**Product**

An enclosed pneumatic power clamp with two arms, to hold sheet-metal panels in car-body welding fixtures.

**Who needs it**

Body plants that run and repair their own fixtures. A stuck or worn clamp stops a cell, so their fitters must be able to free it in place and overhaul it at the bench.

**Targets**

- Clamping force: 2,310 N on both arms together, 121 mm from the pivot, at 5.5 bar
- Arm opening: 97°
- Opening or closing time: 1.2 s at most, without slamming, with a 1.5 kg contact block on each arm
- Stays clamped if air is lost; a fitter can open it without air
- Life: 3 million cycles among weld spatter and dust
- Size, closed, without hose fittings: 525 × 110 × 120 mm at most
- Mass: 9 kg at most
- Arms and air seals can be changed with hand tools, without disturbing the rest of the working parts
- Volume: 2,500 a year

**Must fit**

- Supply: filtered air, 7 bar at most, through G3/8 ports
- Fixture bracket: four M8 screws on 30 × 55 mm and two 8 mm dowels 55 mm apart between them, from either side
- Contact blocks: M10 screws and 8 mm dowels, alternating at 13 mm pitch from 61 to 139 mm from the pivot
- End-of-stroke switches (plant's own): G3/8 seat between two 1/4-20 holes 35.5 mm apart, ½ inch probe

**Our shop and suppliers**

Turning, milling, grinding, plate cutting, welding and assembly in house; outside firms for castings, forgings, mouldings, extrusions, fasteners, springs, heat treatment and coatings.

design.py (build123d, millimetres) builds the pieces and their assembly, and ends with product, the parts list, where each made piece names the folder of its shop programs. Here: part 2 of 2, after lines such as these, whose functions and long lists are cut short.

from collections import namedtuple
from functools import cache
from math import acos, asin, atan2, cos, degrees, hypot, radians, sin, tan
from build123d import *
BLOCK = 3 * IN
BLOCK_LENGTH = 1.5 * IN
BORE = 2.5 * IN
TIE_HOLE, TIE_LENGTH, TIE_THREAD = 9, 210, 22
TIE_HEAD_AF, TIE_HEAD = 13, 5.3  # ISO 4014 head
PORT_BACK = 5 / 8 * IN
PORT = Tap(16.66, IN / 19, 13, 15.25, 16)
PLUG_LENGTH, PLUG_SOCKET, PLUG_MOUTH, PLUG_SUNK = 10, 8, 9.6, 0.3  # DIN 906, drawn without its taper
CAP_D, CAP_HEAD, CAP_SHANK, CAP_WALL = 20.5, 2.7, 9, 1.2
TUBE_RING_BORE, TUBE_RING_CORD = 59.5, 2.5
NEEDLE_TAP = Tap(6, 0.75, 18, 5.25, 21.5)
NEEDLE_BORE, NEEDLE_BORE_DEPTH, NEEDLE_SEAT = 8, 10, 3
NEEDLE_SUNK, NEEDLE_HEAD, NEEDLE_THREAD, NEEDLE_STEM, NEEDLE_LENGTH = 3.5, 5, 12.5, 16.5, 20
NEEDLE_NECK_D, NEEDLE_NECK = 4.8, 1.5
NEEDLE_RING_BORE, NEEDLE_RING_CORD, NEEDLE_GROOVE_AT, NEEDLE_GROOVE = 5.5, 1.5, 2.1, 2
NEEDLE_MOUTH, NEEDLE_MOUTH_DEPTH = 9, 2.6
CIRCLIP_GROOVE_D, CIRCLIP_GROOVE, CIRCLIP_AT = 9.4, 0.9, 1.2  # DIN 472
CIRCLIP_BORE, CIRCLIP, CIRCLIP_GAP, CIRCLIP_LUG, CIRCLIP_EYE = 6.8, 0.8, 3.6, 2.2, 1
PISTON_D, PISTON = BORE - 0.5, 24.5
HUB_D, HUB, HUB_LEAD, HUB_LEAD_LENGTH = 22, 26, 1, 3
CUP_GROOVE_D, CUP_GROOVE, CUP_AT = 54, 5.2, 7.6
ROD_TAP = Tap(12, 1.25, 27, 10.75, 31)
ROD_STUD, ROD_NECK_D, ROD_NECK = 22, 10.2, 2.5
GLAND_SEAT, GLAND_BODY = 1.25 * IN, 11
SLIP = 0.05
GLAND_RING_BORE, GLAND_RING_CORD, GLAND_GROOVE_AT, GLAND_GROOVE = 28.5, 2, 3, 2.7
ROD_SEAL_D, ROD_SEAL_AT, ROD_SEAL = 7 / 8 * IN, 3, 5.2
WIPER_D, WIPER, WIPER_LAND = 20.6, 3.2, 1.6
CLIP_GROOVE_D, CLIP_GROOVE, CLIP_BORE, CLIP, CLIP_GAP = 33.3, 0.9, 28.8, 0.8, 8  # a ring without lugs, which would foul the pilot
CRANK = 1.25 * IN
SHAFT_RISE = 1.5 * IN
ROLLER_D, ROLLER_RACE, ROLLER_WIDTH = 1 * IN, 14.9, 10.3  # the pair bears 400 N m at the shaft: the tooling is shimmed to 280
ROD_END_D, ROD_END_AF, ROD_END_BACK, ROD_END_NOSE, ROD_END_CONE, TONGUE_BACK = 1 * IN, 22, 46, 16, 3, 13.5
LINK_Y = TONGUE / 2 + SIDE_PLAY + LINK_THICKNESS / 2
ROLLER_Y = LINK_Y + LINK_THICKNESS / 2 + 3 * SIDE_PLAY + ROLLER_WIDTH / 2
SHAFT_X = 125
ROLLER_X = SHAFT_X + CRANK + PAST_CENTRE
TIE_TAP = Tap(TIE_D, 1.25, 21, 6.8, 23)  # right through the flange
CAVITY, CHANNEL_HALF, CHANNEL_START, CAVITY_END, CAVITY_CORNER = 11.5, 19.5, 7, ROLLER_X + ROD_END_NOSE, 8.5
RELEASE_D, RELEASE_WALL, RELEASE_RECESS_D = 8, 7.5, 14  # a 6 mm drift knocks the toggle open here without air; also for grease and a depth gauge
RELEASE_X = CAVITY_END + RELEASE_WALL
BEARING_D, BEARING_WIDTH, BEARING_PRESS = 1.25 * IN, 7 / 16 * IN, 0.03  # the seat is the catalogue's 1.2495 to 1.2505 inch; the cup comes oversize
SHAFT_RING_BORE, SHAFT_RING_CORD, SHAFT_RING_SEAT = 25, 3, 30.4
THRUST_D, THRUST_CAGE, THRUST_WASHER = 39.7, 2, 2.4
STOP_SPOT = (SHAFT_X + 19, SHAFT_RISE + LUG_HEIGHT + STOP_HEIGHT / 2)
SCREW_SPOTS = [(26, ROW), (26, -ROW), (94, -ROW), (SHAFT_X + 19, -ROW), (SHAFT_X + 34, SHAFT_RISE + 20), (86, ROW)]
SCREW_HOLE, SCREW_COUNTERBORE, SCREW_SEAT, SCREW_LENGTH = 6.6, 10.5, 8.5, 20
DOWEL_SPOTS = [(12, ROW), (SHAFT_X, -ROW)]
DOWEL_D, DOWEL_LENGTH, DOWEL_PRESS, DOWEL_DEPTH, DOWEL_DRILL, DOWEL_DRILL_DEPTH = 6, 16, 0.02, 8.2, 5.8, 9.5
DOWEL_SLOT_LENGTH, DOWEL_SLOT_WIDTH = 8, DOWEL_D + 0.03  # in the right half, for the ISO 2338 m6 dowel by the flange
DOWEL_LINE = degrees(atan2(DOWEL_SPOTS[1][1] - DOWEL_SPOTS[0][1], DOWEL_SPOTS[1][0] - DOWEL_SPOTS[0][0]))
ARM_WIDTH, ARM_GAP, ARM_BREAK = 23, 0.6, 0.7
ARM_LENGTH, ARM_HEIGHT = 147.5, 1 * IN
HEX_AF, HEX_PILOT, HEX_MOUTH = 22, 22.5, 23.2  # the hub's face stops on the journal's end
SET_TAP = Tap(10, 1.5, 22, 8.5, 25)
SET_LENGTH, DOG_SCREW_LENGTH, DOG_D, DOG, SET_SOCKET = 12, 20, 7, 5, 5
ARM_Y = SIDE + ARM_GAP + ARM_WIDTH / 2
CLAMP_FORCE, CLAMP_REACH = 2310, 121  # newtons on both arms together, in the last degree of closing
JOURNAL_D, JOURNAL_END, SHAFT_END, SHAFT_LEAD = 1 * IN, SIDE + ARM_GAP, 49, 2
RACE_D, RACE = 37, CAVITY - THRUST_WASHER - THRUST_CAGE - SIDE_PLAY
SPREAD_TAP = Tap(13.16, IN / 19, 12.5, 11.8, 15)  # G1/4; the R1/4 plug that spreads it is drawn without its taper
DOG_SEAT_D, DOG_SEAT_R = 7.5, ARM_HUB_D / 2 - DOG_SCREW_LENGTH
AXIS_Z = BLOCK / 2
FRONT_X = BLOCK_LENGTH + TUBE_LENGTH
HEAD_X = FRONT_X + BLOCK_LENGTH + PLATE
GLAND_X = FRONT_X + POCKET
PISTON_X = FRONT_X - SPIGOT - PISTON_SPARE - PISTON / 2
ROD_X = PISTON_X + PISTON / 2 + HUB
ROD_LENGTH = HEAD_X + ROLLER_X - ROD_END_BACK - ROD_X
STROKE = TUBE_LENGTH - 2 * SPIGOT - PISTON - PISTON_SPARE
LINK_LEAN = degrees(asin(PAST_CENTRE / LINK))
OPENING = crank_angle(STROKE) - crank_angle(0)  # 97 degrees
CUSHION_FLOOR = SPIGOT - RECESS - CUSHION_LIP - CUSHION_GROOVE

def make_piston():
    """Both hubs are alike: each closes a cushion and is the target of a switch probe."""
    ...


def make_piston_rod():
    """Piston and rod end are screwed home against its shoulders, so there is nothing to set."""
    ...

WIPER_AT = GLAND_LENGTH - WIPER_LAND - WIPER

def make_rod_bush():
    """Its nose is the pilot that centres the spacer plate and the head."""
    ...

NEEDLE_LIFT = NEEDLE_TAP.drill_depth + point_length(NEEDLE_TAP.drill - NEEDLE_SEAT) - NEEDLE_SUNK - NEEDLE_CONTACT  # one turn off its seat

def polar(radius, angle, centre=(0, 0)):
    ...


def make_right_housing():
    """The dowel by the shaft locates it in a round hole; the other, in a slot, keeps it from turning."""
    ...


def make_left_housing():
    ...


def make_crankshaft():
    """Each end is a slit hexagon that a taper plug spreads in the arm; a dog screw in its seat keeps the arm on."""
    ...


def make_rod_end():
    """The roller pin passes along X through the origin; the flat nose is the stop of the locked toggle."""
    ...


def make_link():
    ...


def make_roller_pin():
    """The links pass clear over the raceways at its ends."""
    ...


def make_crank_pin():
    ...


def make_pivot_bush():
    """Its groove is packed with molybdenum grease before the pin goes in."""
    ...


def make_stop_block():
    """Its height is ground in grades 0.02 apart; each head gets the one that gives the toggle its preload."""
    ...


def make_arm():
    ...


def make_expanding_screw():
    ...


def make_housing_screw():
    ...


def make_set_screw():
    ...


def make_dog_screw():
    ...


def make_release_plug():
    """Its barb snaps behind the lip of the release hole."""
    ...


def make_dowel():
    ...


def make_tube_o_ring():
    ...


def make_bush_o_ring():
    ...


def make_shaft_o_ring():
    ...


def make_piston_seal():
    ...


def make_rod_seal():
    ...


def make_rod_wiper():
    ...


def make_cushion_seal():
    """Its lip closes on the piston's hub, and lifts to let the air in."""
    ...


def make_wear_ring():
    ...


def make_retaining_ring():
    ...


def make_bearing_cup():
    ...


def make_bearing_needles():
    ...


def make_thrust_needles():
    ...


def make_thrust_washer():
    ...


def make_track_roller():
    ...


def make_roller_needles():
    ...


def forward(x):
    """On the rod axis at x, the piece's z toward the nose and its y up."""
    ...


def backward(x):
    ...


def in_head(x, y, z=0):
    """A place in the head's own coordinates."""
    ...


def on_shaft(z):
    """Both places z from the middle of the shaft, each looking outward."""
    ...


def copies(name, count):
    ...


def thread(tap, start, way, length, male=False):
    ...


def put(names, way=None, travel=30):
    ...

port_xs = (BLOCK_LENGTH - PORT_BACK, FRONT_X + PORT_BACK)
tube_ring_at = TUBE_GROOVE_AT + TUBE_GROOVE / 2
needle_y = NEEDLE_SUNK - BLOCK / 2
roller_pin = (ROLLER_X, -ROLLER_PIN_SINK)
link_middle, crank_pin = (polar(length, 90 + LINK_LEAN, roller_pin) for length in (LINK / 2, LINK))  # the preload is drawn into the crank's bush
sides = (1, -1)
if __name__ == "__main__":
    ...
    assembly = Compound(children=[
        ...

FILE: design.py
        *[place * make_cushion_seal() for place in (forward(BLOCK_LENGTH + CUSHION_FLOOR), backward(FRONT_X - CUSHION_FLOOR))],  # Cushion seal
        *[forward(x) * make_tube_o_ring() for x in (BLOCK_LENGTH + tube_ring_at, FRONT_X - tube_ring_at)],  # Tube O-ring
        forward(GLAND_X) * make_rod_bush(),  # Rod bush-1
        forward(GLAND_X + GLAND_GROOVE_AT + GLAND_GROOVE / 2) * make_bush_o_ring(),  # Bush O-ring-1
        backward(GLAND_X + ROD_SEAL_AT + ROD_SEAL / 2) * make_rod_seal(),  # Rod seal-1
        forward(GLAND_X + WIPER_AT + WIPER / 2) * make_rod_wiper(),  # Rod wiper-1
        forward(GLAND_X + GLAND_BODY + CLIP_GROOVE / 2) * make_retaining_ring(),  # Retaining ring-1
        forward(PISTON_X) * make_piston(),  # Piston-1
        *[place * make_piston_seal() for place in (backward(PISTON_X - CUP_AT), forward(PISTON_X + CUP_AT))],  # Piston seal
        forward(PISTON_X) * make_wear_ring(),  # Wear ring-1
        forward(ROD_X + ROD_LENGTH / 2) * make_piston_rod(),  # Piston rod-1
        forward(HEAD_X + ROLLER_X) * make_rod_end(),  # Rod end-1
        in_head(0, 0) * make_left_housing(),  # Left housing-1
        in_head(0, 0) * make_right_housing(),  # Right housing-1
        *[in_head(*spot, SCREW_SEAT) * make_housing_screw() for spot in SCREW_SPOTS],  # Housing screw
        *[in_head(*spot, -DOWEL_LENGTH / 2) * make_dowel() for spot in DOWEL_SPOTS],  # Dowel
        in_head(*STOP_SPOT) * make_stop_block(),  # Stop block-1
        forward(HEAD_X + RELEASE_X) * make_release_plug(),  # Release plug-1
        *[in_head(*spot) * make_pivot_bush() for spot in ((ROLLER_X, 0), (SHAFT_X + CRANK, SHAFT_RISE))],  # Pivot bush
        in_head(*roller_pin) * make_roller_pin(),  # Roller pin-1
        in_head(*crank_pin) * make_crank_pin(),  # Crank pin-1
        *[in_head(*link_middle, side * LINK_Y) * Rot(0, 0, 90 + LINK_LEAN) * make_link() for side in sides],  # Link
        *[in_head(ROLLER_X, 0, side * ROLLER_Y) * make_track_roller() for side in sides],  # Track roller
        *[in_head(*roller_pin, side * ROLLER_Y) * make_roller_needles() for side in sides],  # Roller needles
        in_head(SHAFT_X, SHAFT_RISE) * make_crankshaft(),  # Crankshaft-1
        *[place * make_thrust_needles() for place in on_shaft(RACE + THRUST_CAGE / 2)],  # Thrust needles
        *[place * make_thrust_washer() for place in on_shaft(CAVITY - THRUST_WASHER / 2)],  # Thrust washer
        *[place * make_bearing_cup() for place in on_shaft(CAVITY + BEARING_WIDTH / 2)],  # Bearing cup
        *[place * make_bearing_needles() for place in on_shaft(CAVITY + BEARING_WIDTH / 2)],  # Bearing needles
        *[place * make_shaft_o_ring() for place in on_shaft(CAVITY + BEARING_WIDTH + SHAFT_RING_CORD / 2)],  # Shaft O-ring
        *[in_head(SHAFT_X, SHAFT_RISE, side * ARM_Y) * make_arm() for side in sides],  # Arm
        *[place * make_expanding_screw() for place in on_shaft(SHAFT_END)],  # Expanding screw
        *[in_head(SHAFT_X - (HEX_AF - SLIP) / 2 - SET_LENGTH, SHAFT_RISE, side * ARM_Y) * Rot(0, -90, 0) * make_set_screw() for side in sides],  # Set screw
        *[in_head(SHAFT_X, SHAFT_RISE + DOG_SEAT_R + DOG_SCREW_LENGTH, side * ARM_Y) * Rot(-90, 0, 0) * make_dog_screw() for side in sides],  # Dog screw
    ])

    FRONT, REAR, LEFT, RIGHT, ABOVE, BELOW = [1, 0, 0], [-1, 0, 0], [0, 1, 0], [0, -1, 0], [0, 0, 1], [0, 0, -1]
    ALUMINIUM, C45, BEARING_STEEL = "aluminium 6061-T6", "steel C45", "bearing steel 100Cr6"
    NITRILE = {"material": "rubber NBR", "finish": "black rubber"}
    URETHANE = {"material": "TPU", "finish": "#2f6f9f rubber"}
    NEEDLE_BEARING = {"bought": "drawn cup needle bearing 1 x 1 1/4 x 7/16 in", "material": BEARING_STEEL, "finish": "steel"}
    THRUST_BEARING = {"bought": "needle thrust bearing NTA-1625 with washer TRC-1625", "material": BEARING_STEEL, "finish": "steel"}
    TRACK_ROLLER = {"bought": "needle bearing track roller 12.7 x 25.4 x 10.3, 6.3 kN static", "material": BEARING_STEEL, "finish": "steel"}
    shaft_at, roller_at = in_head(SHAFT_X, SHAFT_RISE).position, in_head(*roller_pin).position
    tool_points = [in_head(SHAFT_X + CLAMP_REACH, SHAFT_RISE + ARM_HEIGHT / 2, side * ARM_Y).position for side in sides]
    cushions = list(zip(("rear cushion", "front cushion"), copies("Cushion needle", 2), copies("Needle O-ring", 2), ("Rear block-1", "Front block-1"), port_xs))
    needle_out, needle_shut = (360 * travel / NEEDLE_TAP.pitch for travel in (CIRCLIP_AT + CIRCLIP - NEEDLE_SUNK, NEEDLE_LIFT))

    product = {
        "name": "Enclosed pneumatic power clamp with two arms",
        "yearly": 2500,
        "pieces": {
            "Rear block": {"folder": "rear_block", "material": ALUMINIUM, "finish": "aluminium",
                           "threads": [thread(NEEDLE_TAP, (NEEDLE_BORE_DEPTH - BLOCK / 2, 0, -PORT_BACK), FRONT, NEEDLE_TAP.depth - NEEDLE_BORE_DEPTH)]},
            "Front block": {"folder": "front_block", "material": ALUMINIUM, "finish": "aluminium",
                            "threads": [thread(NEEDLE_TAP, (BLOCK / 2 - NEEDLE_BORE_DEPTH, 0, -PORT_BACK), REAR, NEEDLE_TAP.depth - NEEDLE_BORE_DEPTH)]},
            "Tube": {"folder": "tube", "material": "aluminium 6063-T6", "finish": "black anodised"},
            "Spacer plate": {"folder": "spacer_plate", "material": ALUMINIUM, "finish": "aluminium"},
            "Tie bolt": {"folder": "tie_bolt", "material": "bolt steel 23MnB4", "finish": "blackened steel",
                         "threads": [thread(TIE_TAP, (0, 0, -TIE_LENGTH), ABOVE, TIE_THREAD, True)]},
            "Cushion needle": {"folder": "cushion_needle", "material": "brass C360", "finish": "brass",
                               "threads": [thread(NEEDLE_TAP, (0, 0, NEEDLE_THREAD), BELOW, NEEDLE_THREAD - NEEDLE_HEAD - NEEDLE_NECK, True)]},
            "Rod bush": {"folder": "rod_bush", "material": "phosphor bronze", "finish": "bronze"},
            "Piston": {"folder": "piston", "material": ALUMINIUM, "finish": "aluminium", "threads": [thread(ROD_TAP, (0, 0, PISTON / 2 + HUB), BELOW, ROD_TAP.depth)]},
            "Piston rod": {"folder": "piston_rod", "material": "alloy steel 42CrMo4", "finish": "chrome",
                           "threads": [thread(ROD_TAP, (0, 0, side * (ROD_LENGTH / 2 + ROD_NECK)), (0, 0, side), ROD_STUD - ROD_NECK, True) for side in sides]},
            "Rod end": {"folder": "rod_end", "material": C45, "finish": "steel", "threads": [thread(ROD_TAP, (0, 0, -ROD_END_BACK), ABOVE, ROD_TAP.depth)]},
            "Left housing": {"folder": "left_housing", "material": C45, "finish": "blackened steel"},  # C45 for SAE 1144
            "Right housing": {"folder": "right_housing", "material": C45, "finish": "blackened steel"},  # C45 for SAE 1144
            "Stop block": {"folder": "stop_block", "material": "free-cutting steel 11SMnPb30", "finish": "steel"},
            "Pivot bush": {"folder": "pivot_bush", "material": BEARING_STEEL, "finish": "steel"},
            "Roller pin": {"folder": "roller_pin", "material": BEARING_STEEL, "finish": "steel"},
            "Crank pin": {"folder": "crank_pin", "material": BEARING_STEEL, "finish": "steel"},
            "Link": {"folder": "link", "material": C45, "finish": "steel"},
            "Crankshaft": {"folder": "crankshaft", "material": "case-hardening steel 16MnCr5", "finish": "steel"},
            "Arm": {"folder": "arm", "material": C45, "finish": "blackened steel"},
            "Label": {"bought": "self-adhesive silver polyester label 51 x 38, printed: Arms can drop with the air off. Prop them before reaching in.", "material": "PET", "finish": "#b4b4b8 plastic", "flexible": True},
            "Seat plug": {"bought": "hexagon socket pipe plug DIN 906 R3/8, with thread sealant", "material": "steel", "finish": "steel", "threads": [thread(PORT, (0, 0, 0), BELOW, PLUG_LENGTH, True)]},
            "Port cap": {"bought": "threaded shipping cap G3/8", "material": "LDPE", "finish": "#b3161b plastic", "threads": [thread(PORT, (0, 0, 0), BELOW, CAP_SHANK, True)]},
            "Tube O-ring": {"bought": f"ORING {TUBE_RING_BORE}x{TUBE_RING_CORD}", **NITRILE},
            "Bush O-ring": {"bought": f"ORING {GLAND_RING_BORE}x{GLAND_RING_CORD}", **NITRILE},
            "Needle O-ring": {"bought": f"ORING {NEEDLE_RING_BORE}x{NEEDLE_RING_CORD}", **NITRILE},
            "Shaft O-ring": {"bought": f"ORING {SHAFT_RING_BORE}x{SHAFT_RING_CORD}", **NITRILE},
            "Piston seal": {"bought": "U-cup piston seal 54 x 63.5 x 4.8, NBR", **NITRILE},
            "Rod seal": {"bought": "U-cup rod seal 5/8 x 7/8 x 3/16 in, polyurethane", **URETHANE},
            "Rod wiper": {"bought": "rod wiper 5/8 in, polyurethane", **URETHANE},
            "Cushion seal": {"bought": "snap-in cushion seal 22 x 30 x 5, polyurethane", **URETHANE},
            "Wear ring": {"bought": "split wear ring 63.5 x 6, bronze-filled PTFE", "material": "PTFE", "finish": "bronze", "flexible": True},
            "Retaining ring": {"bought": "single-turn retaining ring without lugs for a 1 1/4 in bore", "material": "spring steel", "finish": "blackened steel", "flexible": True},
            "Needle circlip": {"bought": f"internal circlip DIN 472 {NEEDLE_MOUTH} x {CIRCLIP}", "material": "spring steel", "finish": "blackened steel", "flexible": True},
            "Release plug": {"bought": f"push-in blanking plug for an {RELEASE_D} mm hole, NBR", **NITRILE},
            "Bearing cup": {**NEEDLE_BEARING, "grams": 9},
            "Bearing needles": {**NEEDLE_BEARING, "grams": 9},
            "Thrust washer": {**THRUST_BEARING, "grams": 14},
            "Thrust needles": {**THRUST_BEARING, "grams": 7},
            "Track roller": {**TRACK_ROLLER, "grams": 27},
            "Roller needles": {**TRACK_ROLLER, "grams": 3},
            "Housing screw": {"bought": f"ISO4762 M6x{SCREW_LENGTH}", "finish": "blackened steel"},
            "Dowel": {"bought": f"ISO2338 {DOWEL_D}x{DOWEL_LENGTH}"},
            "Expanding screw": {"bought": "hexagon socket taper plug DIN 906 R1/4", "material": "steel", "finish": "blackened steel",
                                "threads": [thread(SPREAD_TAP, (0, 0, 0), BELOW, PLUG_LENGTH, True)]},
            "Set screw": {"bought": f"ISO4026 M10x{SET_LENGTH}", "finish": "blackened steel"},
            "Dog screw": {"bought": f"dog point set screw ISO 4028 M10 x {DOG_SCREW_LENGTH}", "material": "steel", "finish": "steel",
                          "threads": [thread(SET_TAP, (0, 0, 0), BELOW, DOG_SCREW_LENGTH - DOG, True)]},
        },
        "bodies": {
            "frame": ["Left housing-1", "Right housing-1"],
            "rod": ["Piston-1", *copies("Piston seal", 2), "Wear ring-1", "Piston rod-1", "Rod end-1", "Pivot bush-1"],
            "links": [*copies("Link", 2), "Roller pin-1", "Crank pin-1", *copies("Roller needles", 2)],
            "right roller": ["Track roller-1"],
            "left roller": ["Track roller-2"],
            "arms": ["Crankshaft-1", "Pivot bush-2", *copies("Arm", 2), *copies("Expanding screw", 2), *copies("Set screw", 2), *copies("Dog screw", 2),
                     *copies("Bearing needles", 2), *copies("Thrust needles", 2)],
            **{name: [needle, ring] for name, needle, ring, _, _ in cushions},
        },
        # The rod's studs, the tie bolts and the housing, expanding, set and dog screws also have locking compound on their threads
        "joins": [
            *[[pin, link, "press"] for pin in ("Roller pin-1", "Crank pin-1") for link in copies("Link", 2)],
            ["Pivot bush-1", "Rod end-1", "press"], ["Pivot bush-2", "Crankshaft-1", "press"],
            ["Bearing cup-1", "Right housing-1", "press"], ["Bearing cup-2", "Left housing-1", "press"],
            *[[dowel, "Left housing-1", "press"] for dowel in copies("Dowel", 2)],
            ["Label-1", "Tube-1", "glue"],
        ],
        "joints": [
            {"name": "piston", "type": "slide", "on": "frame", "moves": "rod", "at": [PISTON_X, 0, AXIS_Z], "axis": FRONT, "range": [-STROKE, 0]},
            {"name": "link", "type": "hinge", "on": "rod", "moves": "links", "at": roller_at, "axis": LEFT},  # the loop keeps it within 81 degrees
            {"name": "right roller", "type": "hinge", "on": "links", "moves": "right roller", "at": roller_at, "axis": LEFT},
            {"name": "left roller", "type": "hinge", "on": "links", "moves": "left roller", "at": roller_at, "axis": LEFT},
            {"name": "arm shaft", "type": "hinge", "on": "frame", "moves": "arms", "at": shaft_at, "axis": LEFT, "range": [0, OPENING]},
            *[{"name": name, "type": "screw", "on": "frame", "moves": name, "at": [x, needle_y, AXIS_Z], "axis": LEFT, "pitch": NEEDLE_TAP.pitch,
               "range": [needle_out, needle_shut], "holds_by": [ring, block]} for name, _, ring, block, x in cushions],
        ],
        "loops": [{"between": ["links", "arms"], "at": in_head(*crank_pin).position, "axis": LEFT}],
        "stops": [
            {"joint": "piston", "at": 0, "between": ["Rod end-1", "Left housing-1"]},
            {"joint": "piston", "at": -STROKE, "between": ["Piston-1", "Rear block-1"]},
            {"joint": "arm shaft", "at": 0, "between": ["Crankshaft-1", "Stop block-1"]},
            *[{"joint": name, "at": needle_shut, "between": [needle, block]} for name, needle, _, block, _ in cushions],
            *[{"joint": name, "at": needle_out, "between": [needle, circlip]} for (name, needle, *_), circlip in zip(cushions, copies("Needle circlip", 2))],
        ],
        # Closing, 1740 N at 5.5 bar and 2210 N at 7 bar; opening, the rod's area leaves 1630 N and 2080 N
        # The only supply is air, from a five-port valve on the fixture, whose hoses take the place of the shipping caps.
        # The clamp has no electrics, and its switch seats are plugged. Its arms crush: it works behind the fixture's guard.
        "drives": [{"joint": "piston", "by": ["Tube-1", "Piston-1"], "rated": 1740, "peak": 2210, "speed": 75}],
        "tools": [{"on": arm, "at": point, "payload_kg": 1.5} for arm, point in zip(copies("Arm", 2), tool_points)],  # contact blocks, estimated
        "order": [
            {"group": "bush", "steps": [put("Rod bush-1"), put("Rod seal-1", REAR), put("Rod wiper-1", FRONT), put("Bush O-ring-1", REAR)]},
            {"group": "rear needle", "steps": [put("Cushion needle-1"), put("Needle O-ring-1", RIGHT)]},
            {"group": "front needle", "steps": [put("Cushion needle-2"), put("Needle O-ring-2", RIGHT)]},
            {"group": "rear end", "steps": [put("Rear block-1"), put("Cushion seal-1", FRONT), put("Tube O-ring-1", FRONT), put("@rear needle", RIGHT),
                                            put("Needle circlip-1", RIGHT)]},
            {"group": "front end", "steps": [put("Front block-1"), put("Cushion seal-2", REAR), put("Tube O-ring-2", REAR), put("@front needle", RIGHT),
                                             put("Needle circlip-2", RIGHT), put("@bush", FRONT), put("Retaining ring-1", FRONT)]},
            {"group": "piston", "steps": [put("Piston-1"), put("Wear ring-1", REAR, 50), put("Piston seal-1", REAR, 50), put("Piston seal-2", FRONT, 50)]},
            {"group": "rod", "steps": [put("Rod end-1"), put("Pivot bush-1", LEFT), put("Piston rod-1", REAR)]},
            {"group": "crank", "steps": [put("Crankshaft-1"), put("Pivot bush-2", RIGHT, 60)]},
            {"group": "toggle", "steps": [put("Link-2"), put(["Roller pin-1", "Crank pin-1"], RIGHT), put("@rod", RIGHT, 40), put("@crank", RIGHT, 70),
                                          put("Link-1", RIGHT, 60)]},
            {"group": "right half", "steps": [put("Right housing-1"), put(["Bearing cup-1", "Bearing needles-1"], LEFT)]},
            # The left half lies open side up, and all is stacked into it, greased. The toggle has no loose piece, and is held by its shaft and its rod.
            put("Left housing-1"), put(["Bearing cup-2", "Bearing needles-2"], RIGHT), put(copies("Dowel", 2), RIGHT), put("Stop block-1", RIGHT),
            put(["Thrust needles-2", "Thrust washer-2"], RIGHT), put(["Track roller-2", "Roller needles-2"], RIGHT), put("@toggle", RIGHT, 60),
            put(["Track roller-1", "Roller needles-1"], RIGHT), put(["Thrust needles-1", "Thrust washer-1"], RIGHT, 50),
            put("@right half", RIGHT, 60), put(copies("Housing screw", 6), RIGHT, 50),
            # The head stands flange up, and the cylinder is stacked over the rod.
            put("Spacer plate-1", REAR, 65), put("@front end", REAR, 70), put("@piston", REAR), put("Tube-1", REAR, 75), put("@rear end", REAR),
            put(copies("Tie bolt", 4), REAR, 220),
            put("Shaft O-ring-1", RIGHT), put("Shaft O-ring-2", LEFT), put("Arm-1", RIGHT), put("Arm-2", LEFT),
            # The plugs spread the hexagons before any screw bears on them.
            put("Expanding screw-1", RIGHT), put("Expanding screw-2", LEFT), put(copies("Set screw", 2), REAR, 25), put(copies("Dog screw", 2), ABOVE),
            put("Release plug-1", FRONT), put(copies("Seat plug", 2), ABOVE), put("Label-1", ABOVE), put(copies("Port cap", 2), LEFT),
        ],
        "show": [{"move": {"piston": -travel, **dict.fromkeys(("right roller", "left roller"), -degrees(2 * travel / ROLLER_D))}, "seconds": 1.5}
                 for travel in (STROKE, 0, STROKE, 0)],
        "carries": [{"on": copies("Arm", 2), "newtons": CLAMP_FORCE}],
        # The flanks of the dowel slot are finished in one pass, in the set-up of the round dowel hole and the shaft bore.
        "tolerances": {"Right housing": {"features": [{"at": [*polar(DOWEL_SLOT_WIDTH / 2, DOWEL_LINE + side * 90, DOWEL_SPOTS[0]), DOWEL_DEPTH / 2], "place": 0.01}
                                                      for side in sides]}},
        "stands": False,
        "mounted": ["Left housing-1"],
        "spec": {
            "grams": 7400,
            "size": [TIE_HEAD + HEAD_X + SHAFT_X + ARM_LENGTH, 2 * ARM_Y + ARM_WIDTH, None],
            "mates": [["Rear block-1", "G3/8"], ["Front block-1", "G3/8"], ["Rear block-1", "1/4-20"], ["Front block-1", "1/4-20"]],
            # The toggle gives this torque in the last 0.7 degrees of closing, and only about 50 N m when wide open
            "work": [{"drive": "piston", "by": "fluid", "out": "arm shaft", "travel": 97, "newtons": round(CLAMP_FORCE * CLAMP_REACH, -3), "rated": 1740}],
            "loads": [*[{"on": arm, "newtons": CLAMP_FORCE / 2, "way": BELOW, "at": point} for arm, point in zip(copies("Arm", 2), tool_points)], {"in": "Tube-1", "bar": 7}],
            "flows": [{"of": "air", "bar": 7, "in": [port_xs[0], BLOCK / 2 - PORT.depth, AXIS_Z], "out": [BLOCK_LENGTH + STROKE / 2, 0, AXIS_Z], "open": {"piston": 0}, "bore": 8},
                      {"of": "air", "bar": 7, "in": [port_xs[1], BLOCK / 2 - PORT.depth, AXIS_Z], "out": [FRONT_X - STROKE / 2, BORE / 3, AXIS_Z], "open": {"piston": -STROKE}}],
        },
    }
